Subject: Active stereo camera head for our vision laboratory

We study how machines look at people, and need an active stereo camera head: two cameras on a motor-driven neck. The neck leans at its foot, nods, turns and rolls. The cameras tilt together, and each turns sideways by itself. We need two heads a year.

Each way from the middle we want 30 degrees of lean and nod, 50 of neck turn, 20 of roll, 35 of camera tilt and 40 of each camera's own turn. The neck joints should reach 75 deg/s, the tilt 150 and each camera's turn 400. A camera's turn must resolve 0.02 degrees, with no lost motion on reversing. Half a degree of play is acceptable in a neck joint.

The cameras stand 125 mm apart, to suit our calibration rig. They are 32 mm square boards with holes 28 mm apart and M12 lenses. The head also carries our rate gyroscope, 20 x 22 x 12 mm with two M2 threads 12 mm apart in its back, and later a face of 0.3 kg in front.

It stands free on a bench in a clean, dry room; we can't drill the bench. The base must fit a 320 mm square, though plugs and cables may lie behind it. One person carries it, so please stay under 5.5 kg. Its own moves must not tip or shift it. Visitors touch things: it should neither break nor fall over under a hand pressing down on the head with 100 N, or a push of 50 N against an eye.

Drivers, computers and the stop button stay in our rack, which gives 24 V for the motors and 12 V and 5 V for the rest. We want one cable to the rack. When power is cut the joints may sink, but no faster than 45 deg/s.

Our own machine shop will make the pieces. It won't build moulds or dies for two heads, and has no time for fitting by hand.

The designer's answer:

**What the neck has to carry**

I start with masses, since each joint carries the ones above it. My estimates are 1.0 kg for the neck, 0.4 kg for the yoke on top of it, 0.57 kg for the pan platform, and 0.82 kg for everything in front that rolls, eyes included. The face adds 0.3 kg.

The eyes can't sit over the pan axis, because the roll shaft and its bearings need that space. The front bearing block, shaft flange and head plate reach 47 mm ahead of the pan axis. The tilt motor behind its drum needs the next 53 mm. So the tilt axis lies 100 mm ahead. It is 192 mm above and 108 mm ahead of the lean axis with the neck upright. At the front stop, 37 degrees, that becomes 192 sin 37 + 108 cos 37 = 202 mm ahead.

If all 2.1 kg above the nod joint acted at 0.2 m and the neck's 1.0 kg at 85 mm, lean would need 4.1 + 0.8 = 4.9 N m. Nod needs at most 1.1 kg at 120 mm plus 1.0 kg at 60 mm, or 1.9 N m. Pan needs about 1.1 N m when the neck lies so far over that its axis is nearly level.

**Lean, the heavy joint**

I want one 22 mm gearmotor for as many joints as possible. With its 29:1 gearhead and a spur pinion it gives 0.012 x 29 x 0.7 x 0.95 = 0.23 N m. For lean that would take a further 21:1, a wheel of some 425 teeth at module 0.6, with a radius of 127 mm. The axis is only 58 mm above the table, so a full wheel doesn't fit, and a sector would put the motor 133 mm from the axis.

Lean gets a 35 mm, 60 W motor and a size 14 strain-wave gear, 100:1, in a stack 50 mm across. The motor's 85 mN m becomes 5.4 N m at about 64 % efficiency. The gear has practically no play, which matters most at the foot of the neck.

The other three neck joints each get one of these gearmotors, through spur gears of 170, 130 and 90 teeth on a 20-tooth pinion. They give 2.0 N m in nod, 1.5 in pan and 1.0 in roll. Nod has only a sector of its wheel, since it never turns further.

**A hand on the head**

A 100 N hand overpowers the lean and nod motors, so the load ends on the stops. The lean stops are 6 mm steel pins in polyurethane buffers. A hand on an eye motor, with the cameras tilted fully down and the head turned and rolled, acts up to 273 mm ahead of the lean axis. With the power off the weight's 4.9 N m comes on top, which makes 32.2 N m. In a plain upright the pins would meet the turning cheek 18.3 mm from the axis and take 1,760 N, but the 10 x 22 x 6 bearing beside them has a static rating of 1,270 N. A larger bearing would need a thicker upright, and the lean encoder ends 1 mm from it. So the idler upright has an ear for each pin. Out there they meet the cheek 29.4 mm from the axis, measured square to the force: 1,100 N on the pin, and about as much on the bearing.

In pan the same hand makes 13.4 N m with the head level. Two 17 x 26 x 5 bearings side by side, 5 mm apart, would each take 2,680 N, against a rating of 1,500. I let the fixed gear's neck rise into a hub on the platform, which sets the rows 15 mm apart: 890 N each from the moment, and perhaps 1,120 N with everything added.

The roll shaft is 10 mm in its bearings. With the head level, the hand on the eye motor acts up to 83 mm ahead of the front one and 62.5 mm to the side, so it bends the shaft with 8.3 N m and twists it with 6.25 N m. Together that makes about 100 MPa, which stainless 303 bears easily.

Two stops aren't settled yet. With the head level the hand puts 14.2 N m on the single nod pin, 33 mm from its axis. Those 430 N, and more in other poses, have still to be worked through to the 10 x 19 x 5 bearing beside it. With the cameras tilted fully up, the hand acts 69 mm behind the tilt axis and puts 360 N on the 3 mm tip of the brass stop screw. That bends it with about 300 MPa, so the screw must become hardened steel.

**Eyes without lost motion**

Gears would be simplest here too. But 0.03 mm of tooth clearance at 30 mm radius is 0.06 degrees, three times the resolution asked for. So each camera carries a half ring of 30 mm radius, driven by a pre-tensioned 0.3 mm wire rope from a 5.5 mm capstan on the motor shaft. Measured at the rope's middle the ratio is 60.3 / 5.8 = 10.4. A 1,024-line encoder, counted four times per line, then resolves 360 / (4,096 x 10.4) = 0.0085 degrees. A ball swaged on the rope sits in the capstan, so the rope can't creep.

The motor gives 0.008 x 10.4 x 0.95 = 0.079 N m. Even if all 65 g of an eye lay on the 30 mm ring, reaching 400 deg/s in 20 ms would take 0.02 N m, before the rotor's own inertia.

The common tilt uses a 0.5 mm rope, a 60 mm drum and a 10 mm capstan behind a 19:1 gearhead, for 0.25 N m. The forks and eyes weigh 0.46 kg. Acting wholly at the eye motors' 43 mm they would ask for 0.19 N m.

**A base that stands free**

With 4.9 N m of overhang and 5.2 kg in all, the centre of mass lies at most 96 mm ahead of the lean axis. A 200 mm plate, with its feet 94 mm out, would leave no sure margin. I take 290 mm, with rubber feet in rows 139.5 mm out. The plate is 8 mm thick and pocketed from below to a 2.5 mm skin. The pockets take out 0.8 kg, without which the head would pass 5.5 kg.

That holds the head against its own weight, but not against visitors. At full forward lean about 85 N on the middle of the post would tip it, and with the neck leaned back a steady 18 N on an eye would lift the plate's front edge. A plate heavy enough would be too heavy to carry. So a steel bar of 70 x 50 x 196 mm and 5.3 kg is screwed to the plate on each side of the neck, and comes off for carrying.

The hand on the eye motor tips with 100 N x (273 - 139.5) mm = 13.4 N m about the front feet. The bars' middle lies 8 mm ahead of the lean axis, so they hold with 10.6 x 9.81 x 0.1315 = 13.7 N m, and the head adds 5.2 x 9.81 x 0.0435 = 2.2 N m. A push of 50 N is worst at the top of an eye motor with the neck some 25 degrees back, 376 mm above the bench. It makes 18.8 N m about the rear feet, against 10.6 x 9.81 x 0.1475 = 15.3 N m from the bars and about 4.8 N m from the head.

**Plates, bars and dowels**

At two heads a year everything comes from plate, bar or sheet. The structure is 6061 aluminium, milled mostly from 9.5, 6 and 4 mm plate. Shafts, hubs and capstans are turned from stainless 303. The large gears are 7075, turned or milled and then hobbed. Of the metal pieces, only the guard and the connector box's lid are cut from sheet.

To avoid hand fitting, each locating pair of dowels meets one round hole and one slot that points at it, so the slot takes up the scatter in their distance. Shims and bearing spacers are picked at assembly. Motors, strain-wave set, bearings, rope, switches and connectors are bought.

**Wires and the power cut**

A 13 mm loom hangs from a junction box on the platform to a connector box on the base, with a loop on the bench that pays out as the neck leans. The nod motor and the pan switch have their own leads, each in a slack bow behind the lean motor. One 48-pole socket goes to the rack.

Holding brakes on four joints would add mass and length, and the brief allows sinking. So a four-pole relay in the connector box shorts the lean, nod, pan and tilt motors when power goes, and they brake themselves.

**Building and upkeep**

The lean bearing is pressed onto the bare hub, so no pressing force passes through the gear. Base, neck, pan stage and yoke follow. The head is built on the bench with its ropes wound and tensioned, then its roll shaft slides home and is held by a gear, a cap and one M4 screw. With the leads unplugged and the gear's set screw loosened, the same screw lets cap, gear, key and head off again. After running in, a key on the flats of the rope posts takes up the ropes. The right fork is turned on its shaft to level the cameras. The steel bars are screwed on last, where the head will stand, and visitors come near only when they are on.

**Against the brief**

- Travel: met, with 35 degrees in lean and nod, 60 in pan, 25 in roll, 40 in tilt and 45 for each eye, and hard stops 2 degrees beyond.
- Speed: met by the drives' ratings, at 90 deg/s or more in the neck, 189 in tilt and 455 for the eyes. The fastest motor turns at about 4,300 rpm.
- Eye resolution: met, 0.0085 degrees. Lost motion from rope stretch is to be tested.
- Neck play: to be tested. I expect 0.3 to 0.45 degrees in pan and roll.
- Camera spacing 125 mm, camera and gyroscope mounts, one rack cable with its three voltages: met. The face has a screw hole and a pin in the post's front, and its 0.3 kg is in the torques above.
- Base: met, 290 mm square.
- Mass: I budgeted 4.3 kg, but my estimates add up to 4.9 kg. That is over my budget and, without the steel bars, under 5.5 kg; to be weighed. Head and bars together come to 15.5 kg, which isn't. The bars can be carried separately, but whether you accept that is still open.
- Own moves: no pose tips it. If the drivers take 0.2 s to bring lean to 90 deg/s, the feet must hold about 3.1 kg x 0.22 m x 7.9 rad/s² = 5.4 N, and rubber at 0.7 should grip with 0.7 x 5.2 x 9.81 = 36 N even without the bars. Braking tips with at most 5.4 N x 0.28 m = 1.5 N m, against 2.2 to spare; to be tested.
- Hand of 100 N: with the bars on the head stays up, by 15.9 N m against 13.4 at the front feet, and the idler bearing takes 1,100 N against its 1,270. That nothing breaks isn't shown until the nod and tilt stops are settled. Without the bars it is missed.
- Push of 50 N on an eye: not yet shown. On the front end of a half ring it loads the eye's stop pin with up to 50 x 30 / 4.8 = 310 N, which I must check against the 4 x 8 x 3 bearings. With the bars on, 20.1 N m stand against 18.8 at the rear feet. That margin is small and rests on my masses, so it is to be tried with a spring balance, and the bars made heavier if it fails. Without the bars it is missed.
- Power cut: I expect at most 37 deg/s in the four joints that the relay brakes. Roll and the eyes' own turns have no such brake. To be tested against your 45 deg/s; any of these that sinks faster needs a relay pole too.
- Two a year without moulds, dies or hand fitting: met, though shims and bearing spacers are picked at assembly.

design.py (build123d, millimetres) builds the pieces and their assembly, and ends with product, the parts list, where each made piece names the folder of its shop programs. Its other words: bodies: what moves as one, the first standing still; joins: how the copies of a body hold; joints: a tree, each at 0 in the pose drawn; couples: gears, screws, belts and cables; cables: drawn only; order: each copy with the way it comes from, and how far; show: about six seconds of the product at work; yearly: how many are made in a year; spec: the ratings, loads, sizes and flows of such a product; drives: what moves each axis; tools: tool points with their payload; unit: two parts of one bought reducer or screw. Part 1 of 4:

FILE: design.py
"""K2 active stereo vision head: four neck axes, a shared eye tilt and two eye pans."""
import math

from build123d import *


# ---------------------------------------------------------------- axes and pose
LEAN_HEIGHT = 58
NECK_LENGTH = 148  # lean axis to pitch axis
PAN_AHEAD = 8  # pitch axis to pan axis
YOKE_HEIGHT = 31  # pitch axis to the yoke's top face
ROLL_HEIGHT = 30  # yoke's top face to roll axis
EYES_AHEAD, EYES_BELOW = 100, 17  # pan axis and roll axis to tilt axis
BASELINE = 125
EYE_X = BASELINE / 2
POSE = {"lean": -35, "pitch": 5, "pan": -4, "roll": 1, "tilt": 3, "left eye": 0, "right eye": -10}
SWING = {"lean": 35, "pitch": 35, "pan": 60, "roll": 25, "tilt": 40, "left eye": 45, "right eye": 45}
OVERRUN = 2  # degrees from the end of a range, which is the controller's, to its hard stop

# ---------------------------------------------------------------- shop standards
THICK, PLATE, THIN = 9.5, 6, 4
LEAD_IN, RELIEF = 0.3, 1
PITCH_OF = {2: 0.4, 2.5: 0.45, 3: 0.5, 4: 0.7, 5: 0.8, 8: 1, 12: 1, 20: 1.5, 25: 1.5}
CLEARANCE_OF = {2: 2.2, 2.5: 2.9, 3: 3.4, 4: 4.5, 5: 5.5}
CAP_HEAD_OF = {2: 3.8, 2.5: 4.5, 3: 5.5, 4: 7, 5: 8.5}  # ISO 4762
SUNK_HEAD = 2.24  # ISO 10642, times the thread
DOWEL_D, DOWEL_L = 3, 8
DOWEL_SLOT_L = 4  # one dowel of each pair stands in a slot, which takes up the scatter of their distance
HEAVY_STOP_D, LIGHT_STOP_D = 6, 4  # dowels that end lean and pitch, and pan and roll
SLIP = 0.02  # play of a pilot, taken off the shaft
TIGHT, SNUG = 0.02, 0.01  # grip of a bore on a dowel, P7, and on a bearing, M7
BUFFER_D, BUFFER_BORE, BUFFER_L = 10, 5.8, 6  # polyurethane bushes, stretched onto the heavy stops
M3_DEPTH = 7.5  # of a blind thread
# Set screws, pivot screws and the screws of hubs, caps, gears and motors go in with medium threadlocker.

# Bearings: bore, outside, width, flange diameter, flange width
LEAN_BEARING = (25, 37, 7)  # 6805
IDLER_BEARING = (10, 22, 6, 25, 1.5)  # F6900, which also bears the force of the lean stops
JOINT_BEARING = (10, 19, 5, 21, 1)  # F6800
PAN_BEARING = (17, 26, 5, 28, 1)  # F6803
EYE_BEARING = (4, 8, 3, 9.2, 0.6)  # MF84
CAPSTAN_BEARING = (6, 10, 3, 11.2, 0.6)  # MF106
JOURNAL, SHOULDER, SHAFT_END = JOINT_BEARING[0], 12.5, 8
SHIM, RACE_GAP = 1, 0.4  # shims and bearing spacers are picked to leave no play

# Spur gears, greased and open like the rest of the head
MODULE, BACKLASH, FACE = 0.6, 0.03, 5
PINION_TEETH, SECTOR_TEETH, PAN_TEETH, ROLL_TEETH = 20, 170, 130, 90
PINION_HUB_D, PINION_FROM, PINION_TEETH_FROM, PINION_SCREW_AT = 10, 2, 7, 4.5  # from the gearhead's face

# 22 mm gearmotors of pitch, pan and roll
GEARMOTOR_D, GEARMOTOR_L, GEARMOTOR_PILOT, GEARMOTOR_BOLT_R, GEARMOTOR_SHAFT = 22, 60, 14, 9.5, 4
GEARHEAD_RATIO = 29
ENCODER_L = 5  # flat encoder on the end of each gearmotor, with its lead at the side
OUTLET_AT = GEARMOTOR_L + ENCODER_L / 2
DOME_FROM, DOME_TO, DOME_BORE, DOME_WALL, DOME_R = 56, 81, 21.4, 1, 9  # dust cap, stretched onto the upright pan motor, from the gearhead's face

# Rope drives: one pre-stretched 7 x 19 stainless rope each. A ball swaged on its middle sits in a hole of the capstan, so it can't slip.
# Its ends, but for the one of the tilt rope that is held by a screw, pass through the rope posts, where a swaged ball stops each, and are wound on them:
# a key on a post's flats sets the tension, and takes it up again after running in; a set screw locks the post.
EYE_ROPE_D, EYE_TURNS, EYE_BALL_D, CAPSTAN_D = 0.3, 4, 1.2, 5.5  # 10 N of tension, 14 N mm on the key
TILT_ROPE_D, TILT_TURNS, TILT_BALL_D, TILT_CAPSTAN_D = 0.5, 3, 1.6, 10  # 15 N of tension, 23 N mm on the key
BALL_SUNK = 0.2
ROPE_POST_D, ROPE_POST_SEAT, ROPE_POST_OUT, ROPE_POST_HOLE = 2.5, 5.5, 4, 2.6
ROPE_POST_FLATS, ROPE_POST_FLAT_L, ROPE_EYE_D, ROPE_EYE_AT, ROPE_POST_TURNS = 1.5, 1.5, 0.8, 1.7, 1.5
LOCK_RADIUS, LOCK_L = 27.5, 4  # the posts' set screws, from the axis of ring or drum
CAPSTAN_HUB_D, CAPSTAN_BORE, CAPSTAN_HUB_L, CAPSTAN_L = 8, 3, 4, 12
WASHER_D, WASHER_T, ANCHOR_DEPTH = 5, 0.3, 4  # ISO 7089 M2

X, Y, Z = Vector(1, 0, 0), Vector(0, 1, 0), Vector(0, 0, 1)


def spots(normal, points):
    """Places on a face, each with its z pointing out of the face."""
    across = Y if abs(normal.X) > 0.99 else X
    return [Plane(point, x_dir=across, z_dir=normal).location for point in points]


def bolt_circle(place, radius, count, start=0):
    return [place * Pos(*polar(radius, start + 360 * k / count)) for k in range(count)]


def deeper(places, depth):
    return [place * Pos(0, 0, -depth) for place in places]


def opposite(places, depth=0):
    """The same holes, seen from the face that lies so much deeper."""
    return [place * Rot(180, 0, 0) for place in deeper(places, depth)]


def both(pattern):
    return [place for places in pattern.values() for place in places]


def polar(radius, angle, centre=(0, 0)):
    return centre[0] + radius * math.cos(math.radians(angle)), centre[1] + radius * math.sin(math.radians(angle))


def pitch_radius(teeth):
    return MODULE * teeth / 2


def centre_distance(teeth):
    return pitch_radius(teeth) + pitch_radius(PINION_TEETH)


# ---------------------------------------------------------------- base, from the table under the middle of the plate
BASE_SIDE, BASE_CORNER, BASE_EDGE = 290, 25, 1
BASE_SKIN, POCKET_CORNER = 2.5, 12
FOOT_D, FOOT_H, FOOT_OUT, FOOT_APART = 10, 1.5, 139.5, 112  # rubber feet under the rim of the 8 mm plate
FEET = [Rot(0, 0, 90 * k) * Pos(s * FOOT_APART, FOOT_OUT, FOOT_H) for k in range(4) for s in (-1, 1)]
BASE_POCKETS = [(x, y) for x in ((-134, -76), (76, 134)) for y in ((-134, -42), (-34, 34), (42, 134))] + [((-68, 68), (-134, -42)), ((-16, 48), (-34, 34)), ((-68, 68), (42, 106))]
BASE_T, UPRIGHT_R, STOP_EAR_R = THICK - FOOT_H, 35, 7
# Steel bars that keep the plate down under a hand or a push; they come off for carrying, and each fits either side
WEIGHT_SIZE, WEIGHT_X, WEIGHT_Y, WEIGHT_SINK = (70, 196, 50), 109, -8, 7
WEIGHTS = [Pos(s * WEIGHT_X, WEIGHT_Y, THICK) for s in (-1, 1)]
WEIGHT_SCREWS = spots(Z, [(s * 130, y, THICK + WEIGHT_SIZE[2]) for s in (-1, 1) for y in (-38, 38)])  # where the plate's ribs meet its rim
DRIVE_UPRIGHT_X, IDLER_UPRIGHT_X = -31.5, 56  # left faces
FOOT_SCREW_Y, FOOT_DOWEL_Y = 24, 10
DRIVE_FOOT_SCREWS = spots(-Z, [(DRIVE_UPRIGHT_X + THICK / 2, s * FOOT_SCREW_Y, FOOT_H) for s in (-1, 1)])
IDLER_FOOT_SCREWS = spots(-Z, [(IDLER_UPRIGHT_X + PLATE / 2, s * FOOT_SCREW_Y, FOOT_H) for s in (-1, 1)])
DRIVE_FOOT_DOWELS = spots(Z, [(DRIVE_UPRIGHT_X + THICK / 2, s * FOOT_DOWEL_Y, THICK) for s in (-1, 1)])
IDLER_FOOT_DOWELS = spots(Z, [(IDLER_UPRIGHT_X + PLATE / 2, s * FOOT_DOWEL_Y, THICK) for s in (-1, 1)])
IDLER_SEAT = spots(X, [(IDLER_UPRIGHT_X + PLATE, 0, LEAN_HEIGHT)])
SWITCH_SIZE, SWITCH_HOLES, SWITCH_HOLES_DOWN = (20, 10, 6.4), 9.5, 2
SWITCH_LENSES, SWITCH_LENS_HEIGHT = (-7.5, -4.5), 4.9
LEAN_SWITCH = spots(X, [(IDLER_UPRIGHT_X + PLATE, -4, 29)])[0]  # looks up at the edge of a painted mark on the cheek's rim; the paint is left off

# Connector box: wired on the bench from socket to socket, and opened from above
BOX_X, BOX_Y, BOX_SIZE, BOX_WALL, BOX_END, BOX_BACK, BOX_CORNER, BOX_LID_T = 10, 119, (80, 44, 31), 3, 7, 5, 4, 2
BOX_FRONT, BOX_REAR, BOX_MIDDLE, BOX_TOP = BOX_Y - BOX_SIZE[1] / 2, BOX_Y + BOX_SIZE[1] / 2, THICK + 16, THICK + BOX_SIZE[2]
BOX_ENDS = [BOX_X + s * (BOX_SIZE[0] - BOX_END) / 2 for s in (-1, 1)]
BOX_SCREWS = spots(-Z, [(x, BOX_Y, FOOT_H) for x in BOX_ENDS])
BOX_LID_SCREWS = spots(Z, [(x, BOX_Y + y, BOX_TOP + BOX_LID_T) for x in BOX_ENDS for y in (-15, 15)])
LOOM_SOCKET, RACK_SOCKET = spots(Y, [(x, BOX_REAR, BOX_MIDDLE) for x in (-10, 26)])
INLET_PITCH, SOCKET_THREAD = 17, 8
BOX_INLETS = spots(-Y, [(BOX_X + (k - 1.5) * INLET_PITCH, BOX_FRONT, BOX_MIDDLE) for k in range(4)])  # pan switch, pitch motor, lean motor, lean switch
PITCH_INLET, LEAN_INLET, SWITCH_INLETS = BOX_INLETS[1], BOX_INLETS[2], BOX_INLETS[::3]
# Round connectors: thread, its length in the wall, flange, length of the coupling thread, the plug's diameter and length
LEAD_CONNECTOR, LOOM_CONNECTOR, CONNECTOR_FLANGE = (8, 6, 11, 7, 12, 30), (20, SOCKET_THREAD, 24, 11, 26, 42), 2
LEAN_CONNECTOR = (12, 6, 14, 9, 15, 42)  # M12 hybrid, Y-coded, IEC 61076-2-113
RELAY_SIZE, RELAY_FEET, RELAY_FOOT_T = (38, 11, 25), 44, 1.5
RELAY = Pos(BOX_X, BOX_Y - 6, THICK + BOX_WALL)
RELAY_SCREWS = [Pos(s * RELAY_FEET / 2, 0, RELAY_FOOT_T) for s in (-1, 1)]
GROMMET_D, WIRE_D, LEAD_D, LOOM_D = 8, 1.8, 5, 13
SWITCH_LEAD_D = 4  # two cores and a screen, from the terminal block down; its loop flexes on 15 mm, the pitch lead's on 18
LOOP_R, LOOP_STRAIGHT = 18.5, 8  # slack of the two leads that pass the lean joint: over 120 mm, of which the front stop takes 107

# ---------------------------------------------------------------- lean gear, along x from the middle of the lean axis
LEAN_MOTOR_D, LEAN_MOTOR_L, LEAN_MOTOR_PILOT, LEAN_MOTOR_BOLT_R, LEAN_SHAFT_D = 35, 70.5, 15, 13, 4
LEAN_ENCODER_D, LEAN_ENCODER_L = 32, 16
END_BELL_L, BRUSH_CAP_D, BRUSH_CAP_H = 12, 10, 1.5
LEAN_RATIO = 100
GEAR_D, FLANGE_D, FLANGE_SPIGOT, FLANGE_BOLT_R, GEAR_BOLT_R = 50, 68, 40, 30, 22
FLANGE_X, SPLINE_X, SPACER_X, CAP_X, GEAR_END_X = -37.5, -41, -47.5, -54, -59.5  # seams of the stack
SPLINE_PILOT, CAP_SPIGOT, FLANGE_WEB, LIP_D, SEAM = 38, 39, 4, 34, 0.4
CUP_D, CUP_X, CUP_BOSS, CUP_BORE, HUB_BOLT_R, HUB_PILOT = 35.8, -50.5, 2, 11, 9, 10
LEAN_BEARING_X = CUP_X - 1
BRACKET_HALF = 68.5
CHEEK_X = BRACKET_HALF - PLATE
STUB_SEAT, HUB_SHOULDER = 12, 28


def on_axis(x, normal=-X):
    return spots(normal, [(x, 0, 0)])[0]


FLANGE_SCREWS = bolt_circle(on_axis(DRIVE_UPRIGHT_X + THICK, X), FLANGE_BOLT_R, 6)
LEAN_MOTOR_SCREWS = bolt_circle(on_axis(DRIVE_UPRIGHT_X - FLANGE_WEB), LEAN_MOTOR_BOLT_R, 3, 90)
GEAR_SCREWS = bolt_circle(on_axis(GEAR_END_X), GEAR_BOLT_R, 6, 30)
CUP_SCREWS = bolt_circle(on_axis(CUP_X + CUP_BOSS, X), HUB_BOLT_R, 6)
HUB_SCREWS = bolt_circle(on_axis(-BRACKET_HALF), HUB_BOLT_R, 6)

# Turned outlines: (diameter, place along the axis, chamfer), round the half section
FLANGE_OUTLINE = [(SPLINE_PILOT, SPLINE_X, LEAD_IN), (GEAR_D, SPLINE_X, SEAM), (GEAR_D, FLANGE_X), (FLANGE_D, FLANGE_X, SEAM), (FLANGE_D, DRIVE_UPRIGHT_X, SEAM),
                  (FLANGE_SPIGOT - SLIP, DRIVE_UPRIGHT_X), (FLANGE_SPIGOT - SLIP, DRIVE_UPRIGHT_X + 2, LEAD_IN), (LEAN_MOTOR_D + 1, DRIVE_UPRIGHT_X + 2), (LEAN_MOTOR_D + 1, DRIVE_UPRIGHT_X),
                  (LEAN_MOTOR_PILOT, DRIVE_UPRIGHT_X, LEAD_IN), (LEAN_MOTOR_PILOT, DRIVE_UPRIGHT_X - FLANGE_WEB), (SPLINE_PILOT, DRIVE_UPRIGHT_X - FLANGE_WEB)]
SPACER_OUTLINE = [(CAP_SPIGOT, CAP_X, LEAD_IN), (GEAR_D, CAP_X, SEAM), (GEAR_D, SPACER_X, SEAM), (SPLINE_PILOT, SPACER_X, LEAD_IN), (SPLINE_PILOT, SPACER_X - 2.5),
                  (LIP_D, SPACER_X - 2.5), (LIP_D, LEAN_BEARING_X), (CAP_SPIGOT, LEAN_BEARING_X)]
CAP_OUTLINE = [(LIP_D, GEAR_END_X), (GEAR_D, GEAR_END_X, SEAM), (GEAR_D, CAP_X, SEAM), (CAP_SPIGOT - SLIP, CAP_X), (CAP_SPIGOT - SLIP, LEAN_BEARING_X - 0.5, LEAD_IN),
               (LEAN_BEARING[1], LEAN_BEARING_X - 0.5, LEAD_IN), (LEAN_BEARING[1], LEAN_BEARING_X - LEAN_BEARING[2]), (LIP_D, LEAN_BEARING_X - LEAN_BEARING[2])]
HUB_OUTLINE = [(0, -CHEEK_X - 3), (HUB_PILOT - SLIP, -CHEEK_X - 3, LEAD_IN), (HUB_PILOT - SLIP, -CHEEK_X), (LEAN_BEARING[0] + SNUG, -CHEEK_X, LEAD_IN), (LEAN_BEARING[0] + SNUG, LEAN_BEARING_X),
               (HUB_SHOULDER, LEAN_BEARING_X), (HUB_SHOULDER, CUP_X), (CUP_BORE - SLIP, CUP_X), (CUP_BORE - SLIP, CUP_X + 1.5, LEAD_IN), (0, CUP_X + 1.5)]
# The idler stub floats in its bearing; the 6805 alone locates the neck sideways
IDLER_STUB_OUTLINE = [(0, IDLER_UPRIGHT_X), (JOURNAL, IDLER_UPRIGHT_X, LEAD_IN), (JOURNAL, CHEEK_X), (STUB_SEAT + 0.03, CHEEK_X, LEAD_IN),
                      (STUB_SEAT + 0.03, BRACKET_HALF), (15, BRACKET_HALF), (15, BRACKET_HALF + 1, LEAD_IN), (0, BRACKET_HALF + 1)]

# ---------------------------------------------------------------- bridge and neck, from the lean axis
CHEEK_R, CHEEK_STRAIGHT = 17.5, 9.5
BRIDGE_UNDER, BRIDGE_HALF, TAIL_HALF, TAIL_END, TAIL_CORNER = 42, 32, 45, 72, 6
BRIDGE_TOP = BRIDGE_UNDER + THICK
CHEEK_SLOPE = math.degrees(math.atan2(BRIDGE_UNDER - CHEEK_STRAIGHT, BRIDGE_HALF) - math.acos(CHEEK_R / math.hypot(BRIDGE_HALF, BRIDGE_UNDER - CHEEK_STRAIGHT)))
LEAN_STOP_R = 37
LEAN_STOP_ANGLE = CHEEK_SLOPE + math.degrees(math.acos((CHEEK_R + BUFFER_D / 2) / LEAN_STOP_R)) - SWING["lean"] - OVERRUN
LEAN_STOPS = spots(X, [(IDLER_UPRIGHT_X + PLATE, *polar(LEAN_STOP_R, a, (0, LEAN_HEIGHT))) for a in (LEAN_STOP_ANGLE, 180 - LEAN_STOP_ANGLE)])
BRIDGE_SCREWS = {s: spots(Z, [(s * (CHEEK_X + PLATE / 2), y, BRIDGE_TOP) for y in (-16, 16)]) for s in (-1, 1)}
BRIDGE_DOWELS = {s: spots(Z, [(s * (CHEEK_X + PLATE / 2), y, BRIDGE_UNDER) for y in (-25, 25)]) for s in (-1, 1)}
BUSHINGS = spots(-Z, [(x, 44, BRIDGE_UNDER) for x in (0, 35)])

CHANNEL_HALF, WALL_R, WEB_Y, WEB_TOP = 20, 18, 12, 162
WALL_X = CHANNEL_HALF + PLATE
WALL_INLET = spots(-X, [(-WALL_X, 44, 72)])
FOOT_BARS = [Pos(0, y, BRIDGE_TOP) for y in (24, 57)]  # behind the web
FOOT_BAR_ENDS = {s: spots(X * s, [(s * CHANNEL_HALF, 0, THICK / 2)]) for s in (-1, 1)}
FOOT_BAR_HOLES = spots(Z, [(s * 7.5, 0, THICK) for s in (-1, 1)])
FOOT_BAR_SCREWS = [bar * hole for bar in FOOT_BARS for hole in FOOT_BAR_HOLES]
WALL_SCREWS = {s: deeper([bar * FOOT_BAR_ENDS[s][0] for bar in FOOT_BARS], -PLATE) for s in (-1, 1)}
WALL_DOWELS = {s: spots(Z, [(s * (CHANNEL_HALF + PLATE / 2), y, BRIDGE_TOP) for y in (2, 36)]) for s in (-1, 1)}
WEB_SCREWS = {s: spots(X * s, [(s * WALL_X, WEB_Y + PLATE / 2, z) for z in (65, 100, 135)]) for s in (-1, 1)}
WEB_HOLES = spots(-Y, [(s * 11.5, WEB_Y, WEB_TOP - 4) for s in (-1, 1)])
PITCH_SEATS = {s: spots(X * s, [(s * WALL_X, 0, NECK_LENGTH)]) for s in (-1, 1)}
PITCH_MESH, MOTOR_BOSS_R = -32, 15  # the pinion lies so many degrees below the rear of the pitch axis
PITCH_MOTOR_AT = polar(centre_distance(SECTOR_TEETH), PITCH_MESH, (0, NECK_LENGTH))
PITCH_MOTOR = spots(-X, [(-CHANNEL_HALF, *PITCH_MOTOR_AT)])[0] * Rot(0, 0, -PITCH_MESH)  # each gearmotor is turned so that a key passes its gear to all three screws
WALL_HEEL = PITCH_MOTOR_AT[0] + MOTOR_BOSS_R
GUARD_SIZE = (64, 2, 88)
GUARD_SCREWS = {s: spots(Y, [(s * (CHANNEL_HALF + PLATE / 2), WALL_HEEL + GUARD_SIZE[1], z) for z in (70, 96)]) for s in (-1, 1)}
PITCH_STOP_R, PITCH_STOP_ANGLE, PITCH_STOP_L = 33, -35, 16
PITCH_STOP = spots(X, [(WALL_X, *polar(PITCH_STOP_R, PITCH_STOP_ANGLE, (0, NECK_LENGTH)))])

# ---------------------------------------------------------------- yoke, from the pitch axis
YOKE_HALF, YOKE_FRONT, YOKE_REAR, YOKE_COVE, YOKE_LIP = 32.5, -35, 35, 3, 1
YOKE_X, YOKE_UNDER = YOKE_HALF + THIN, YOKE_HEIGHT - PLATE
FAN_R, LEG_KNEE, LEG_TIP, LEG_TIP_R = 43, (-18, -14), (-1, -76), 8
YOKE_SCREWS = {s: spots(X * s, [(s * YOKE_X, y, YOKE_HEIGHT - PLATE / 2) for y in (-26, 10, 26)]) for s in (-1, 1)}
YOKE_DOWELS = {s: spots(X * s, [(s * YOKE_HALF, y, YOKE_HEIGHT - PLATE / 2) for y in (-20, 18)]) for s in (-1, 1)}
STUB_FLANGE_D, STUB_BOLT_R = 24, 8.5
STUB_SCREWS = {s: bolt_circle(on_axis(s * YOKE_X, X * s), STUB_BOLT_R, 3) for s in (-1, 1)}
PITCH_STUB_OUTLINE = [(0, WALL_X - JOINT_BEARING[2]), (JOURNAL, WALL_X - JOINT_BEARING[2], LEAD_IN), (JOURNAL, WALL_X + SHIM), (SHOULDER, WALL_X + SHIM), (SHOULDER, YOKE_HALF - FACE),
                      (STUB_FLANGE_D - SLIP, YOKE_HALF - FACE, LEAD_IN), (STUB_FLANGE_D - SLIP, YOKE_HALF, LEAD_IN), (SHAFT_END - SLIP, YOKE_HALF),
                      (SHAFT_END - SLIP, YOKE_X - 0.5, LEAD_IN), (0, YOKE_X - 0.5)]
SECTOR_HUB_R, SECTOR_HALF = 17, SWING["pitch"] + 7
SECTOR_SCREWS = spots(-X, [(-YOKE_X, *polar(30, PITCH_MESH + a)) for a in (-22, 14)])
PAN_SWITCH = spots(-X, [(-YOKE_X, -4, 22)])[0] * Rot(0, 0, 180)  # looks up past the pan gear at the platform's rear corner
TERMINAL_AT, TERMINAL_SIZE, TERMINAL_FOOT, TERMINAL_SEAT, TERMINAL_POLES = (28, 8), (7, 26, 19), 6.5, 9, 11
TERMINAL = Pos(-YOKE_X, *TERMINAL_AT)
TERMINAL_SCREWS = spots(-X, [(-TERMINAL_SEAT, 7.5, z) for z in (-4.5, 4.5)])
CLIP, CLIP_T, CLIP_W, CLIP_TAB = spots(X, [(YOKE_X, -14, 19)])[0], 0.6, 8, 8  # takes the lead of a face
TAG = Pos(-32, YOKE_FRONT - 5, 18) * Rot(0, -8, 0)
PAN_RECESS, PAN_BOLT_R = 32, 21

# ---------------------------------------------------------------- pan stage, from the pan axis on the yoke's top face
PAN_GEAR_TOP, PAN_SPIGOT_L, PAN_RIM_D, PAN_SHOULDER = 10, 3, 72, 19.5
PLATFORM_UNDER = PAN_GEAR_TOP + 1
PLATFORM_TOP = PLATFORM_UNDER + PLATE
PAN_NECK_TOP = PLATFORM_TOP  # the gear's neck rises into the platform's hub, and sets the two ball rows 15 apart
PLATFORM_HUB_D, PLATFORM_HUB_TOP, PLATFORM_RECESS, AXLE_SEAT, AXLE_THREAD = 44, 24, 35.5, 3.5, 10
PAN_SCREWS = bolt_circle(spots(-Z, [(0, 0, -PLATE)])[0], PAN_BOLT_R, 6, 90)
PAN_SEATS = spots(-Z, [(0, 0, -PAN_SPIGOT_L)]) + spots(Z, [(0, 0, PAN_NECK_TOP)])
PAN_GEAR_OUTLINE = [(PAN_BEARING[3] + 0.2, -PAN_SPIGOT_L), (PAN_RECESS - SLIP, -PAN_SPIGOT_L, LEAD_IN), (PAN_RECESS - SLIP, 0), (PAN_RIM_D, 0, SEAM), (PAN_RIM_D, PAN_GEAR_TOP - FACE),
                    (MODULE * (PAN_TEETH + 2), PAN_GEAR_TOP - FACE), (MODULE * (PAN_TEETH + 2), PAN_GEAR_TOP), (PAN_RECESS, PAN_GEAR_TOP), (PAN_RECESS, PAN_NECK_TOP, LEAD_IN),
                    (PAN_BEARING[3] + 0.2, PAN_NECK_TOP), (PAN_BEARING[3] + 0.2, PAN_NECK_TOP - 1), (PAN_BEARING[1] - SNUG, PAN_NECK_TOP - 1, LEAD_IN),
                    (PAN_BEARING[1] - SNUG, 1 - PAN_SPIGOT_L, LEAD_IN), (PAN_BEARING[3] + 0.2, 1 - PAN_SPIGOT_L)]
AXLE_END = PAN_NECK_TOP + AXLE_SEAT - 0.5  # short of its seat's floor, so that the screw clamps platform, inner rings and spacer
PAN_AXLE_OUTLINE = [(0, 0.5 - PLATE), (PAN_RECESS - 2, 0.5 - PLATE, LEAD_IN), (PAN_RECESS - 2, -PAN_SPIGOT_L - 0.5), (PAN_SHOULDER, -PAN_SPIGOT_L - 0.5), (PAN_SHOULDER, -PAN_SPIGOT_L),
                    (PAN_BEARING[0], -PAN_SPIGOT_L), (PAN_BEARING[0], AXLE_END, LEAD_IN), (0, AXLE_END)]
AXLE_SCREW = [Pos(0, 0, PLATFORM_HUB_TOP)]
PAN_STOP_R, STOP_GROOVE_DEPTH = 30, 3.5
PAN_STOP_PIN = spots(-Z, [(-PAN_STOP_R, 0, PLATFORM_UNDER)])
PAN_MESH, ROLL_MESH = -21, 155
PAN_MOTOR_AT = polar(centre_distance(PAN_TEETH), PAN_MESH)
PAN_MOTOR = spots(-Z, [(*PAN_MOTOR_AT, PLATFORM_TOP)])[0] * Rot(0, 0, -PAN_MESH)
FRONT_BLOCK_Y, REAR_BLOCK_Y, BLOCK_HALF, BLOCK_R = -36, 38, 17, 13  # front faces
PLATFORM_LEFT, PLATFORM_RIGHT, PLATFORM_CORNER = -35, 54, 5
BLOCK_SCREWS = {y: spots(-Z, [(s * 13.5, y + PLATE / 2, PLATFORM_UNDER) for s in (-1, 1)]) for y in (FRONT_BLOCK_Y, REAR_BLOCK_Y)}
BLOCK_DOWELS = {y: spots(Z, [(s * 8, y + PLATE / 2, PLATFORM_TOP) for s in (-1, 1)]) for y in (FRONT_BLOCK_Y, REAR_BLOCK_Y)}
ROLL_SEATS = spots(-Y, [(0, FRONT_BLOCK_Y, ROLL_HEIGHT)]) + spots(Y, [(0, REAR_BLOCK_Y + PLATE, ROLL_HEIGHT)])
ROLL_MOTOR_AT = polar(centre_distance(ROLL_TEETH), ROLL_MESH, (0, ROLL_HEIGHT))
ROLL_MOTOR = spots(Y, [(ROLL_MOTOR_AT[0], REAR_BLOCK_Y, ROLL_MOTOR_AT[1])])[0] * Rot(0, 0, -ROLL_MESH)
ROLL_STOP_R, BLOCK_DOWEL_L = 20, 3.5
ROLL_STOP_PIN = spots(Y, [(-ROLL_STOP_R, REAR_BLOCK_Y + PLATE, ROLL_HEIGHT)])

# Junction box and its board
JUNCTION_X, JUNCTION_SIZE, JUNCTION_WALL, JUNCTION_FLOOR = 52, (46, 26, 50), 2, 2.5
JUNCTION_Z = PLATFORM_TOP + JUNCTION_SIZE[2] / 2
JUNCTION_SCREWS = spots(-Z, [(JUNCTION_X + x, 11, PLATFORM_UNDER) for x in (-16, -4)])
LID_SCREWS = spots(Y, [(JUNCTION_X + x, JUNCTION_SIZE[1] + THIN, JUNCTION_Z + s * (JUNCTION_SIZE[2] - PLATE) / 2) for x in (-19, 19) for s in (-1, 1)])
HEAD_GLAND = spots(Y, [(JUNCTION_X - 3, JUNCTION_SIZE[1] + THIN, JUNCTION_Z - 2)])[0]
LEAD_SLOT_Y, LEAD_SLOT_SIZE = 20, (10, 20)
BOARD_SIZE, BOARD_T, BOARD_BOSS, BOARD_CORNER = (41, 37), 1.6, 3, 3
BOARD_HOLES = [(x, y) for x in (-17.5, 17.5) for y in (-15.5, 15.5)]
BOARD = spots(Y, [(JUNCTION_X, JUNCTION_FLOOR + BOARD_BOSS, JUNCTION_Z)])[0]
PLUG_ROW, PLUG_END, PLUG_HEIGHT = 14.8, -16.8, 3  # JST SH sockets, in the order of their leads in the slot
BOARD_PLUGS = {"eyes": (5.5, -PLUG_ROW), "tilt": (-8.5, -PLUG_ROW), "right camera": (PLUG_END, -4.5), "left camera": (PLUG_END, 4.5), "gyroscope": (10.3, PLUG_ROW), "roll": (1, PLUG_ROW),
               "pan": (-9.3, PLUG_ROW)}
BOARD_SCREWS = [BOARD * Pos(x, y, BOARD_T) for x, y in BOARD_HOLES]

# ---------------------------------------------------------------- roll shaft, along y from the pan axis
HEAD_PLATE_Y, HEAD_PLATE_T = 53, 5  # from the tilt axis
ROLL_FLANGE_Y, ROLL_FLANGE_D, ROLL_BOLT_R = HEAD_PLATE_Y + HEAD_PLATE_T - EYES_AHEAD, 26, 9.5
ROLL_GEAR_Y = REAR_BLOCK_Y + PINION_TEETH_FROM
ROLL_END_Y, ROLL_HUB_D, FLAT = ROLL_GEAR_Y + FACE + 7, 22, 0.5
KEY_W, KEY_L, DRUM_KEY_L, KEY_SEAT, KEYWAY_TO = 3, 10, 8, JOURNAL / 2 - 1.8, JOURNAL / 2 + 1.4  # DIN 6885 for a 10 mm shaft
KEY = Pos(0, (ROLL_GEAR_Y + ROLL_END_Y) / 2 - 0.5, KEY_SEAT) * Rot(0, 0, 90)
ROLL_SHAFT_OUTLINE = [(0, ROLL_FLANGE_Y - 3), (SHAFT_END - SLIP, ROLL_FLANGE_Y - 3, LEAD_IN), (SHAFT_END - SLIP, ROLL_FLANGE_Y), (ROLL_FLANGE_D, ROLL_FLANGE_Y, LEAD_IN),
                      (ROLL_FLANGE_D, ROLL_FLANGE_Y + THIN, LEAD_IN), (SHOULDER, ROLL_FLANGE_Y + THIN), (SHOULDER, FRONT_BLOCK_Y), (JOURNAL, FRONT_BLOCK_Y),
                      (JOURNAL, ROLL_END_Y, LEAD_IN), (0, ROLL_END_Y)]
ROLL_GEAR_OUTLINE = [(JOURNAL, ROLL_GEAR_Y, LEAD_IN), (MODULE * (ROLL_TEETH + 2), ROLL_GEAR_Y), (MODULE * (ROLL_TEETH + 2), ROLL_GEAR_Y + FACE), (ROLL_HUB_D, ROLL_GEAR_Y + FACE),
                     (ROLL_HUB_D, ROLL_END_Y, LEAD_IN), (JOURNAL, ROLL_END_Y)]
ROLL_SCREWS = bolt_circle(spots(-Y, [(0, ROLL_FLANGE_Y - HEAD_PLATE_T, 0)])[0], ROLL_BOLT_R, 3, 90)
ROLL_SET_SCREW = spots(Z, [(0, ROLL_END_Y - 4, ROLL_HUB_D / 2)])  # bears on the key
ROLL_END = spots(Y, [(0, ROLL_END_Y, 0)])  # the cap is screwed hard to the shaft's end: it keeps the gear against its shim, and the head on the neck
AXLE_CAP_T, ROLL_THREAD = 4, 10
AXLE_CAP_OUTLINE = [(CLEARANCE_OF[4], 0), (20, 0, LEAD_IN), (20, AXLE_CAP_T, 1), (CLEARANCE_OF[4], AXLE_CAP_T, (4 * SUNK_HEAD - CLEARANCE_OF[4]) / 2)]

# ---------------------------------------------------------------- head, from the middle of the tilt axis
POST_LEFT, POST_WALL_X, POST_RIGHT, POST_FRONT, POST_HALF, POST_BAR, POST_TOE = -19, -4.5, -1, 1, 38.5, 8, 8
POST_HEEL = 2
HEAD_ON_ROLL = Pos(0, -EYES_AHEAD, -EYES_BELOW)
ROLL_SCREWS_ON_HEAD = [HEAD_ON_ROLL.inverse() * screw for screw in ROLL_SCREWS]
BOSS_D, BOSS_LEFT, INNER_BOSS_D, BOSS_RIGHT = 29, -11, 25, 8
TILT_SEATS = [on_axis(BOSS_LEFT), on_axis(BOSS_RIGHT, X)]
POST_ROWS = (POST_HALF - POST_BAR / 2, POST_HEEL + POST_BAR / 2)
POST_SCREWS = spots(Y, [(-14.5, HEAD_PLATE_Y + HEAD_PLATE_T, z) for z in POST_ROWS])
POST_DOWELS = spots(Y, [(-6, HEAD_PLATE_Y, z) for z in (POST_ROWS[0] + 1, POST_ROWS[1])])
FACE_HOLE = spots(-Y, [(-10, POST_FRONT, POST_ROWS[0])])
FACE_PIN = spots(-Y, [(-6.5, POST_FRONT, -POST_ROWS[0])])  # the third dowel of the post, which locates a face
HEAD_PLATE_HALF, HEAD_PLATE_TOP, HEAD_PLATE_CHIN, HEAD_PLATE_JAW = 47, 50, 20, 16
GYRO_AT, GYRO_SIZE = (-37, 44), (20, 12, 22)
GYRO = spots(-Y, [(GYRO_AT[0], HEAD_PLATE_Y, GYRO_AT[1])])[0]
GYRO_HOLES = [(x, -2) for x in (-6, 6)]
GYRO_SCREWS = opposite([GYRO * Pos(*hole) for hole in GYRO_HOLES], HEAD_PLATE_T)
PLUG_SIZE = (14, 9, 8)
EYE_PLUG = spots(-Y, [(36, HEAD_PLATE_Y, 45)])[0]
PLUG_HOLES = [Pos(x, 0) for x in (-4, 4)]
PLUG_SCREWS = opposite([EYE_PLUG * hole for hole in PLUG_HOLES], HEAD_PLATE_T)
TILT_MOTOR_D, TILT_MOTOR_L, TILT_MOTOR_PILOT, TILT_MOTOR_BOLT_R, TILT_RATIO = 16, 38, 7, 6.5, 19
TILT_CENTRES, TILT_MESH = 49, 25
TILT_MOTOR = spots(X, [(POST_WALL_X, *polar(TILT_CENTRES, TILT_MESH))])[0]
TILT_MOTOR_SCREWS = bolt_circle(TILT_MOTOR * Pos(0, 0, POST_RIGHT - POST_WALL_X), TILT_MOTOR_BOLT_R, 2, 90)
TILT_CAPSTAN = TILT_MOTOR * Pos(0, 0, -POST_WALL_X)
# The capstan's free end runs in a bracket, which takes the rope's pull off the gearhead; it is screwed tight once the capstan has centred it
STEADY_X, STEADY_R, STEADY_FOOT_R = 16, 7.5, 3.5
STEADY_SEAT = TILT_MOTOR * Pos(0, 0, STEADY_X - POST_WALL_X)
STEADY_HOLES = [(y, POST_ROWS[0]) for y in (35.5, 43)]
STEADY_SCREWS = spots(X, [(STEADY_X, *hole) for hole in STEADY_HOLES])
TILT_STOP_R, TILT_STOP_ANGLE, KNURL_D, KNURL_L = 19, -72, 8, 13
STOP_THREAD, STOP_REACH = BOSS_RIGHT - POST_WALL_X, 16
TILT_STOP_AT = polar(TILT_STOP_R, TILT_STOP_ANGLE)
STOP_SCREW = spots(-X, [(POST_WALL_X, *TILT_STOP_AT)])
STOP_SCREW_OUTLINE = [(0, -STOP_REACH), (DOWEL_D, -STOP_REACH, LEAD_IN), (DOWEL_D, -STOP_THREAD), (4, 0.5 - STOP_THREAD), (4, -RELIEF), (DOWEL_D, -RELIEF), (DOWEL_D, 0),
                      (KNURL_D, 0, 0.5), (KNURL_D, KNURL_L, 0.5), (0, KNURL_L)]

FORK_X, FORK_BAR, FORK_HALF, FORK_Y, FORK_CORNER, FINGER_R, LUG_R = 20, 7, 28, 16, 3, 8, 10
FORK_REAR, FORK_OPENING = FORK_Y + FORK_BAR, FORK_HALF - FORK_BAR
COLLAR_D, DRUM_D, DRUM_L, STEP_D, STEP_X, DRUM_BORE = 16, 60, 12, 52, 17, 48
DRUM_FLOOR, SHAFT_HALF = BOSS_RIGHT + SHIM, FORK_X + FORK_BAR
TILT_SHAFT_OUTLINE = [(0, -SHAFT_HALF), (SHAFT_END - SLIP, -SHAFT_HALF, LEAD_IN), (SHAFT_END - SLIP, -FORK_X), (COLLAR_D, -FORK_X, LEAD_IN), (COLLAR_D, BOSS_LEFT - 0.5), (SHOULDER, BOSS_LEFT - 0.5),
                      (SHOULDER, BOSS_LEFT), (JOURNAL, BOSS_LEFT), (JOURNAL, FORK_X, LEAD_IN), (SHAFT_END - SLIP, FORK_X), (SHAFT_END - SLIP, SHAFT_HALF, LEAD_IN), (0, SHAFT_HALF)]
DRUM_OUTLINE = [(DRUM_BORE, 0, LEAD_IN), (DRUM_D, 0, SEAM), (DRUM_D, DRUM_L, SEAM), (STEP_D, DRUM_L), (STEP_D, STEP_X, SEAM), (COLLAR_D, STEP_X), (COLLAR_D, FORK_X, LEAD_IN),
                (JOURNAL, FORK_X), (JOURNAL, DRUM_FLOOR, LEAD_IN), (DRUM_BORE, DRUM_FLOOR)]
STEP_MIDDLE = (DRUM_L + STEP_X) / 2
DRUM_POST_ANGLE, DRUM_ANCHOR_ANGLE, TILT_ROPE_LEVELS = 350, -300, (5, 8.3)


def on_drum(x, d, angle):
    """A place on one of the drum's rims."""
    return Rot(angle, 0, 0) * spots(Y, [(x, d / 2, 0)])[0]


DRUM_POST_X = TILT_ROPE_LEVELS[0] - (ROPE_POST_D + TILT_ROPE_D) / 2
DRUM_POST = [on_drum(DRUM_POST_X, DRUM_D, DRUM_POST_ANGLE) * Rot(0, 0, 90)]
DRUM_POST_LOCK = spots(X, [(DRUM_L, *polar(LOCK_RADIUS, DRUM_POST_ANGLE))])
DRUM_ANCHOR = [on_drum(TILT_ROPE_LEVELS[1] + 1 + TILT_ROPE_D / 2, DRUM_D, DRUM_ANCHOR_ANGLE)]  # this end of the tilt rope is a crimped eye round a screw; the eye isn't drawn
DRUM_KEY = on_drum(STEP_MIDDLE, 2 * KEY_SEAT, 0)
DRUM_SET_SCREW = [on_drum(STEP_MIDDLE, STEP_D, 0)]
DRUM_SCREW_WAY = 15  # plain hole above the set screw's thread
# The left fork is clocked by a flat; the right one sits on the round, and is turned to level the two cameras. Both lugs are slit, and pinched shut on the shaft.
FORK_SET_SCREW = spots(-Y, [(FORK_X + FORK_BAR / 2, -LUG_R, 0)])
FORK_PINCH, FORK_SLIT = spots(Y, [(FORK_X + FORK_BAR / 2, FORK_REAR, -6.6)]), 1.5
LEAD_CLIP_X, LEAD_CLIP_SIZE, LEAD_CLIP_AT = 39, (7, 6, 4.5), 2.5  # hold the eye motors' leads inside the sweep of tilt motor and gyroscope
LEAD_CLIPS = {s: Pos(s * LEAD_CLIP_X, FORK_Y + LEAD_CLIP_SIZE[1] / 2, FORK_HALF) for s in (-1, 1)}
PIVOT_SEATS = spots(Z, [(EYE_X, 0, FORK_HALF)]) + spots(-Z, [(EYE_X, 0, -FORK_HALF)])
EYE_MOTOR_D, EYE_MOTOR_L, EYE_MOTOR_Y, EYE_ENCODER_L, ENCODER_CAP_L = 20, 38, 35.5, 10.5, 1.5
EYE_MOTOR_FACE = {-1: -2.5, 1: 2.5}  # each is clamped at its own height
EYE_CAPSTAN_Z = -4
CLAMP_WALL, CLAMP_TAB, CLAMP_TAB_FROM, CLAMP_EAR, CLAMP_SLIT, CLAMP_EARS_W = 2.5, 4, 38, 7, 2, 11
CLAMP_SCREW_X = (41.5, 47)
CLAMP_LEVEL = FORK_HALF - FORK_BAR / 2
CLAMP_SCREWS = spots(Y, [(x, FORK_REAR + CLAMP_TAB, 0) for x in CLAMP_SCREW_X])
PINCH_SCREW = spots(X, [(EYE_X + CLAMP_EARS_W / 2, EYE_MOTOR_Y + EYE_MOTOR_D / 2 + CLAMP_WALL + CLAMP_EAR / 2 - 0.5, 0)])

# ---------------------------------------------------------------- eye, from the crossing of its two axes
FRAME_SIZE, FRAME_RELIEF, FRAME_EAR, WINDOW, WINDOW_CORNER = (41, 41), 1.5, 5, 26, 3
FRAME_SEAT = FRAME_SIZE[1] / 2 - FRAME_RELIEF
RING_R, RING_INSIDE, RING_H, RING_Z = 30, 21, 12, -10.5
TIE_SIDE, TIE_T, TIE_X, TIE_PITCH = 12.5, 2.5, 20.6, 6.2
TIE_HOLES = [(a * TIE_PITCH / 2, b * TIE_PITCH / 2) for a in (-1, 1) for b in (-1, 1)]
TIES = spots(-Y, [(s * TIE_X, -PLATE / 2, RING_Z) for s in (-1, 1)])
TIE_HOLES_AT = [tie * Pos(*hole) for tie in TIES for hole in TIE_HOLES]
ROPE_POSTS = [spots(X * s, [(s * RING_R, 0, RING_Z)])[0] for s in (-1, 1)]
RING_LOCKS = spots(Z, [(s * LOCK_RADIUS, 0, RING_Z + RING_H / 2) for s in (-1, 1)])
EYE_ROPE_LEVELS = [RING_Z + s * (ROPE_POST_D + EYE_ROPE_D) / 2 for s in (-1, 1)]
ROPE_EYE = spots(Y, [(0, ROPE_POST_D / 2, ROPE_EYE_AT)])
EYE_STOP_Y = (PLATE + DOWEL_D) / 2 / math.cos(math.radians(SWING["left eye"] + OVERRUN))  # the frame's back meets this pin at both ends
EYE_STOP = spots(-Z, [(EYE_X, EYE_STOP_Y, -FORK_HALF)])
CAMERA_SIDE, CAMERA_HOLES, CAMERA_SPACER = 32, 28, 7
CAMERA_Y, LENS_Y, LENS_FRONT = PLATE / 2 + CAMERA_SPACER, -4, -13
LENS_D, LENS_THREAD, HOLDER_D, GLASS_D, GLASS_RIM, GLASS_BACK = 14, 12, 15, 9.6, LENS_FRONT + 1.3, LENS_FRONT + 2
CAMERA_SPOTS = spots(Y, [(a * CAMERA_HOLES / 2, PLATE / 2, b * CAMERA_HOLES / 2) for a in (-1, 1) for b in (-1, 1)])
HOLDER_SCREWS = spots(Y, [(0, CAMERA_Y + BOARD_T, s * 11) for s in (-1, 1)])
PIVOTS = spots(Z, [(0, 0, FRAME_SEAT)]) + spots(-Z, [(0, 0, -FRAME_SEAT)])
PIVOT_NECK, PIVOT_HEAD_D, PIVOT_HEAD_L, PIVOT_THREAD, PIVOT_RELIEF_D, PIVOT_SLOT = FORK_HALF + EYE_BEARING[4] - FRAME_SEAT, 5.2, 3.5, 5, 2.3, (1, 1.2)
PIVOT_OUTLINE = [(0, -PIVOT_THREAD), (3, -PIVOT_THREAD, 0.4), (3, 0), (PIVOT_RELIEF_D, 0), (PIVOT_RELIEF_D, RELIEF), (EYE_BEARING[0], RELIEF, LEAD_IN), (EYE_BEARING[0], PIVOT_NECK),
                 (PIVOT_HEAD_D, PIVOT_NECK), (PIVOT_HEAD_D, PIVOT_NECK + PIVOT_HEAD_L, LEAD_IN), (0, PIVOT_NECK + PIVOT_HEAD_L)]  # its head clamps inner ring and spacer on the frame
PINION_OUTLINE = [(GEARMOTOR_SHAFT, PINION_FROM, LEAD_IN), (PINION_HUB_D, PINION_FROM, LEAD_IN), (PINION_HUB_D, PINION_TEETH_FROM), (MODULE * (PINION_TEETH + 2), PINION_TEETH_FROM),
                  (MODULE * (PINION_TEETH + 2), PINION_TEETH_FROM + FACE), (GEARMOTOR_SHAFT, PINION_TEETH_FROM + FACE)]
PINION_SET_SCREW = spots(X, [(PINION_HUB_D / 2, 0, PINION_SCREW_AT)])
CAPSTAN_OUTLINE = [(CAPSTAN_BORE, 0, LEAD_IN), (CAPSTAN_HUB_D, 0, LEAD_IN), (CAPSTAN_HUB_D, CAPSTAN_HUB_L), (CAPSTAN_D, CAPSTAN_HUB_L), (CAPSTAN_D, CAPSTAN_L - 1), (7, CAPSTAN_L - 1),
                   (7, CAPSTAN_L), (CAPSTAN_BORE, CAPSTAN_L)]
CAPSTAN_SET_SCREW = spots(X, [(CAPSTAN_HUB_D / 2, 0, CAPSTAN_HUB_L / 2)])
EYE_BALL = spots(Y, [(0, CAPSTAN_D / 2, EYE_CAPSTAN_Z - RING_Z)])
TILT_CAPSTAN_OUTLINE = [(CAPSTAN_BORE, 0, LEAD_IN), (TILT_CAPSTAN_D, 0, LEAD_IN), (TILT_CAPSTAN_D, CAPSTAN_L - 2), (TILT_CAPSTAN_D + 2, CAPSTAN_L - 2), (TILT_CAPSTAN_D + 2, CAPSTAN_L - 1),
                        (CAPSTAN_BEARING[0], CAPSTAN_L - 1), (CAPSTAN_BEARING[0], STEADY_X + 0.5, LEAD_IN), (CAPSTAN_BORE, STEADY_X + 0.5)]
TILT_BALL = [Rot(0, 0, TILT_MESH) * spots(X, [(TILT_CAPSTAN_D / 2, 0, sum(TILT_ROPE_LEVELS) / 2)])[0]]
TILT_CAPSTAN_SET_SCREW = spots(X, [(TILT_CAPSTAN_D / 2, 0, CAPSTAN_HUB_L / 2)])

UP, DOWN = (Align.CENTER, Align.CENTER, Align.MIN), (Align.CENTER, Align.CENTER, Align.MAX)


# ================================================================ features
def side_plane(x):
    """Sketch plane across x: the sketch's axes are y and z, and it extrudes toward +x."""
    return Plane.YZ.offset(x)


def front_plane(y):
    """Sketch plane across y: the sketch's axes are x and z, and it extrudes toward -y."""
    return Plane.XZ.offset(-y)


def chamfered(outline):
    """The corners of a turned outline as (radius, place), with its chamfers."""
    corners, points = [Vector(c[0] / 2, c[1]) for c in outline], []
    for k, corner in enumerate(corners):
        if len(outline[k]) == 3:
            points += [corner + (other - corner).normalized() * outline[k][2] for other in (corners[k - 1], corners[(k + 1) % len(corners)])]
        else:
            points.append(corner)
    return [(p.X, p.Y) for p in points]


def turned(outline, axis=Axis.Z, mode=Mode.ADD):
    """Revolves a turned outline about an axis."""
    radial = Y if axis.direction.X else X
    revolve(Face(Wire.make_polygon([radial * r + axis.direction * at for r, at in chamfered(outline)])), axis, mode=mode)


def drilled(places, d, depth, point=False):
    with Locations(*places):
        Cylinder(d / 2, depth, align=DOWN, mode=Mode.SUBTRACT)
    if point:
        with Locations(*deeper(places, depth)):
            Cone(0, d / 2, 0.3 * d, align=DOWN, mode=Mode.SUBTRACT)


def countersunk(places, d, mouth):
    with Locations(*places):
        Cone(d / 2, mouth / 2, (mouth - d) / 2, align=DOWN, mode=Mode.SUBTRACT)


def clearance_holes(places, thread, depth, sunk=False):
    drilled(places, CLEARANCE_OF[thread], depth)
    if sunk:
        countersunk(places, CLEARANCE_OF[thread], SUNK_HEAD * thread)


def tapped_holes(places, thread, depth, blind=True):
    drilled(places, thread, depth)
    if blind:
        drilled(places, thread - PITCH_OF[thread], depth + 2 * PITCH_OF[thread], point=True)


def dowel_holes(places, depth=DOWEL_L / 2 + 0.5, blind=True, tight=False, d=DOWEL_D):
    pilot_bore(places, d - TIGHT * tight, depth)
    if blind:
        drilled(places, d - 0.2, depth + 0.6, point=True)


def dowel_seats(pair, depth=DOWEL_L / 2 + 0.5, blind=True):
    """Takes two dowels that are tight in the mating piece: the second in a reamed hole, the first in a slot that points at it."""
    slot, hole = pair
    dowel_holes([hole], depth, blind)
    face = Plane(slot.position, x_dir=hole.position - slot.position, z_dir=Plane(slot).z_dir)
    with BuildSketch(face) as flanks:
        SlotOverall(DOWEL_SLOT_L, DOWEL_D)
    extrude(flanks.sketch, -depth, mode=Mode.SUBTRACT)
    with BuildSketch(face.reverse()) as mouth:
        SlotOverall(DOWEL_SLOT_L + 2 * LEAD_IN, DOWEL_D + 2 * LEAD_IN)
    extrude(mouth.sketch, LEAD_IN, taper=45, mode=Mode.SUBTRACT)


def pilot_bore(places, d, depth):
    drilled(places, d, depth)
    countersunk(places, d, d + 2 * LEAD_IN)


def bearing_seat(places, depth, bearing=JOINT_BEARING):
    """A bore for a flanged bearing, which lies flush in its counterbore."""
    drilled(places, bearing[3] + 0.2, bearing[4])
    pilot_bore(deeper(places, bearing[4]), bearing[1] - SNUG, depth - bearing[4])


def keyseat(place, length):
    with BuildSketch(Plane(place)) as seat:
        SlotOverall(length, KEY_W)
    extrude(seat.sketch, KEY_W, mode=Mode.SUBTRACT)

def gearmotor_screws(motor):
    return bolt_circle(motor * Pos(0, 0, PLATE), GEARMOTOR_BOLT_R, 3)


def gearmotor_seat(motor):
    """Pilot and screw holes of a 22 mm planetary gearhead."""
    pilot_bore(opposite([motor]), GEARMOTOR_PILOT, PLATE)
    clearance_holes(gearmotor_screws(motor), 2, PLATE)
    drilled(gearmotor_screws(motor), 4.2, 2)


def tangent_hull(*circles):
    """The face that a band round (x, y, radius) circles of a sketch encloses; they are given anticlockwise, a corner with radius 0."""
    lines = []
    for a, b in zip(circles, circles[1:] + circles[:1]):
        way = math.atan2(b[1] - a[1], b[0] - a[0]) - math.acos((a[2] - b[2]) / math.dist(a[:2], b[:2]))
        lines.append([Vector(*polar(c[2], math.degrees(way), c[:2])) for c in (a, b)])
    edges = []
    for (start, end), (following, _), circle in zip(lines, lines[1:] + lines[:1], circles[1:] + circles[:1]):
        edges.append(Edge.make_line(start, end))
        if circle[2]:
            edges.append(Edge.make_tangent_arc(end, end - start, following))
    return Face(Wire(edges))


def arc_slot(radius, middle, half, width):
    """A curved slot whose end centres lie half to each side of the middle angle."""
    at = lambda r, a: Vector(*polar(r, a))
    inner, outer, low, high, cap = radius - width / 2, radius + width / 2, middle - half, middle + half, width / 2
    return Face(Wire([Edge.make_three_point_arc(at(outer, low), at(outer, middle), at(outer, high)), Edge.make_three_point_arc(at(outer, high), at(radius, high) + at(cap, high + 90), at(inner, high)),
                      Edge.make_three_point_arc(at(inner, high), at(inner, middle), at(inner, low)), Edge.make_three_point_arc(at(inner, low), at(radius, low) + at(cap, low - 90), at(outer, low))]))


def stop_slot(joint, radius, middle, pin, play=1):
    """The slot in which a stop pin ends a joint's travel."""
    return arc_slot(radius, middle, SWING[joint] + OVERRUN - math.degrees(play / 2 / radius), pin + play)


def tooth_gaps(teeth, first=0, last=None):
    """The gaps of a 20 degree involute gear that has a tooth on its x axis."""
    pitch = pitch_radius(teeth)
    base, root, tip = pitch * math.cos(math.radians(20)), pitch - 1.25 * MODULE, pitch + 1.2 * MODULE
    involute = lambda r: math.tan(a := math.acos(min(base / r, 1))) - a
    half = lambda r: math.degrees(math.pi / 2 / teeth + BACKLASH / 2 / pitch + involute(r) - involute(pitch))
    gaps = []
    for k in range(first, teeth if last is None else last):
        one, other = ([Vector(*polar(r, (k + 0.5) * 360 / teeth + s * half(r))) for r in (root, pitch, tip)] for s in (-1, 1))
        gaps.append(Face(Wire([Edge.make_three_point_arc(*one), Edge.make_line(one[2], other[2]), Edge.make_three_point_arc(*other[::-1]), Edge.make_line(other[0], one[0])])))
    return gaps


def cut_teeth(plane, teeth, first=0, last=None):
    extrude([plane * gap for gap in tooth_gaps(teeth, first, last)], FACE, dir=plane.z_dir, mode=Mode.SUBTRACT)


def corners_at(sketch, *points):
    return [sketch.vertices().sort_by_distance((*point, 0))[0] for point in points]


# ================================================================ base
def make_base_plate():
    with BuildPart() as plate:
        with BuildSketch(Plane.XY.offset(FOOT_H)):
            RectangleRounded(BASE_SIDE, BASE_SIDE, BASE_CORNER)
        extrude(amount=BASE_T)
        chamfer(plate.edges().group_by(Axis.Z)[-1], BASE_EDGE)
        with BuildSketch(Plane.XY.offset(FOOT_H)):
            for (left, right), (front, rear) in BASE_POCKETS:
                with Locations((left, front)):
                    RectangleRounded(right - left, rear - front, POCKET_CORNER, align=Align.MIN)
        extrude(amount=BASE_T - BASE_SKIN, mode=Mode.SUBTRACT)
        clearance_holes(DRIVE_FOOT_SCREWS, 5, BASE_T, sunk=True)
        clearance_holes(IDLER_FOOT_SCREWS + BOX_SCREWS, 3, BASE_T, sunk=True)
        dowel_holes(DRIVE_FOOT_DOWELS + IDLER_FOOT_DOWELS, tight=True)
        tapped_holes(deeper(WEIGHT_SCREWS, WEIGHT_SIZE[2]), 5, BASE_T, blind=False)
    return plate.part


def make_base_weight():
    with BuildPart() as weight:
        Box(*WEIGHT_SIZE, align=UP)
        chamfer(weight.edges(), BASE_EDGE)
        holes = [place.inverse() * screw for place, pair in zip(WEIGHTS, (WEIGHT_SCREWS[:2], WEIGHT_SCREWS[2:])) for screw in pair]
        drilled(holes, CAP_HEAD_OF[5] + 1, WEIGHT_SINK)
        clearance_holes(holes, 5, WEIGHT_SIZE[2])
    return weight.part


def upright_outline():
    return tangent_hull((-UPRIGHT_R, THICK, 0), (UPRIGHT_R, THICK, 0), (0, LEAN_HEIGHT, UPRIGHT_R))


def make_drive_upright():
    with BuildPart() as upright:
        extrude(side_plane(DRIVE_UPRIGHT_X) * upright_outline(), THICK, dir=X)
        pilot_bore([AXIS * on_axis(DRIVE_UPRIGHT_X)], FLANGE_SPIGOT, THICK)
        clearance_holes([AXIS * screw for screw in FLANGE_SCREWS], 3, THICK)
        tapped_holes(deeper(DRIVE_FOOT_SCREWS, BASE_T), 5, 12 + FOOT_H)
        dowel_seats(opposite(DRIVE_FOOT_DOWELS))
    return upright.part


def switch_screws(switch):
    return [switch * Pos(s * SWITCH_HOLES / 2, -SWITCH_HOLES_DOWN, SWITCH_SIZE[2]) for s in (-1, 1)]


def make_idler_upright():
    with BuildPart() as upright:
        rear_ear, front_ear = ((stop.position.Y, stop.position.Z, STOP_EAR_R) for stop in LEAN_STOPS)
        outline = tangent_hull((-UPRIGHT_R, THICK, 0), (UPRIGHT_R, THICK, 0), rear_ear, (0, LEAN_HEIGHT, UPRIGHT_R), front_ear)
        extrude(side_plane(IDLER_UPRIGHT_X) * outline, PLATE, dir=X)
        bearing_seat(IDLER_SEAT, PLATE, IDLER_BEARING)
        dowel_holes(LEAN_STOPS, PLATE, blind=False, tight=True, d=HEAVY_STOP_D)
        tapped_holes(deeper(switch_screws(LEAN_SWITCH), SWITCH_SIZE[2]), 2, PLATE, blind=False)
        tapped_holes(deeper(IDLER_FOOT_SCREWS, BASE_T), 3, M3_DEPTH + FOOT_H)
        dowel_seats(opposite(IDLER_FOOT_DOWELS))
    return upright.part
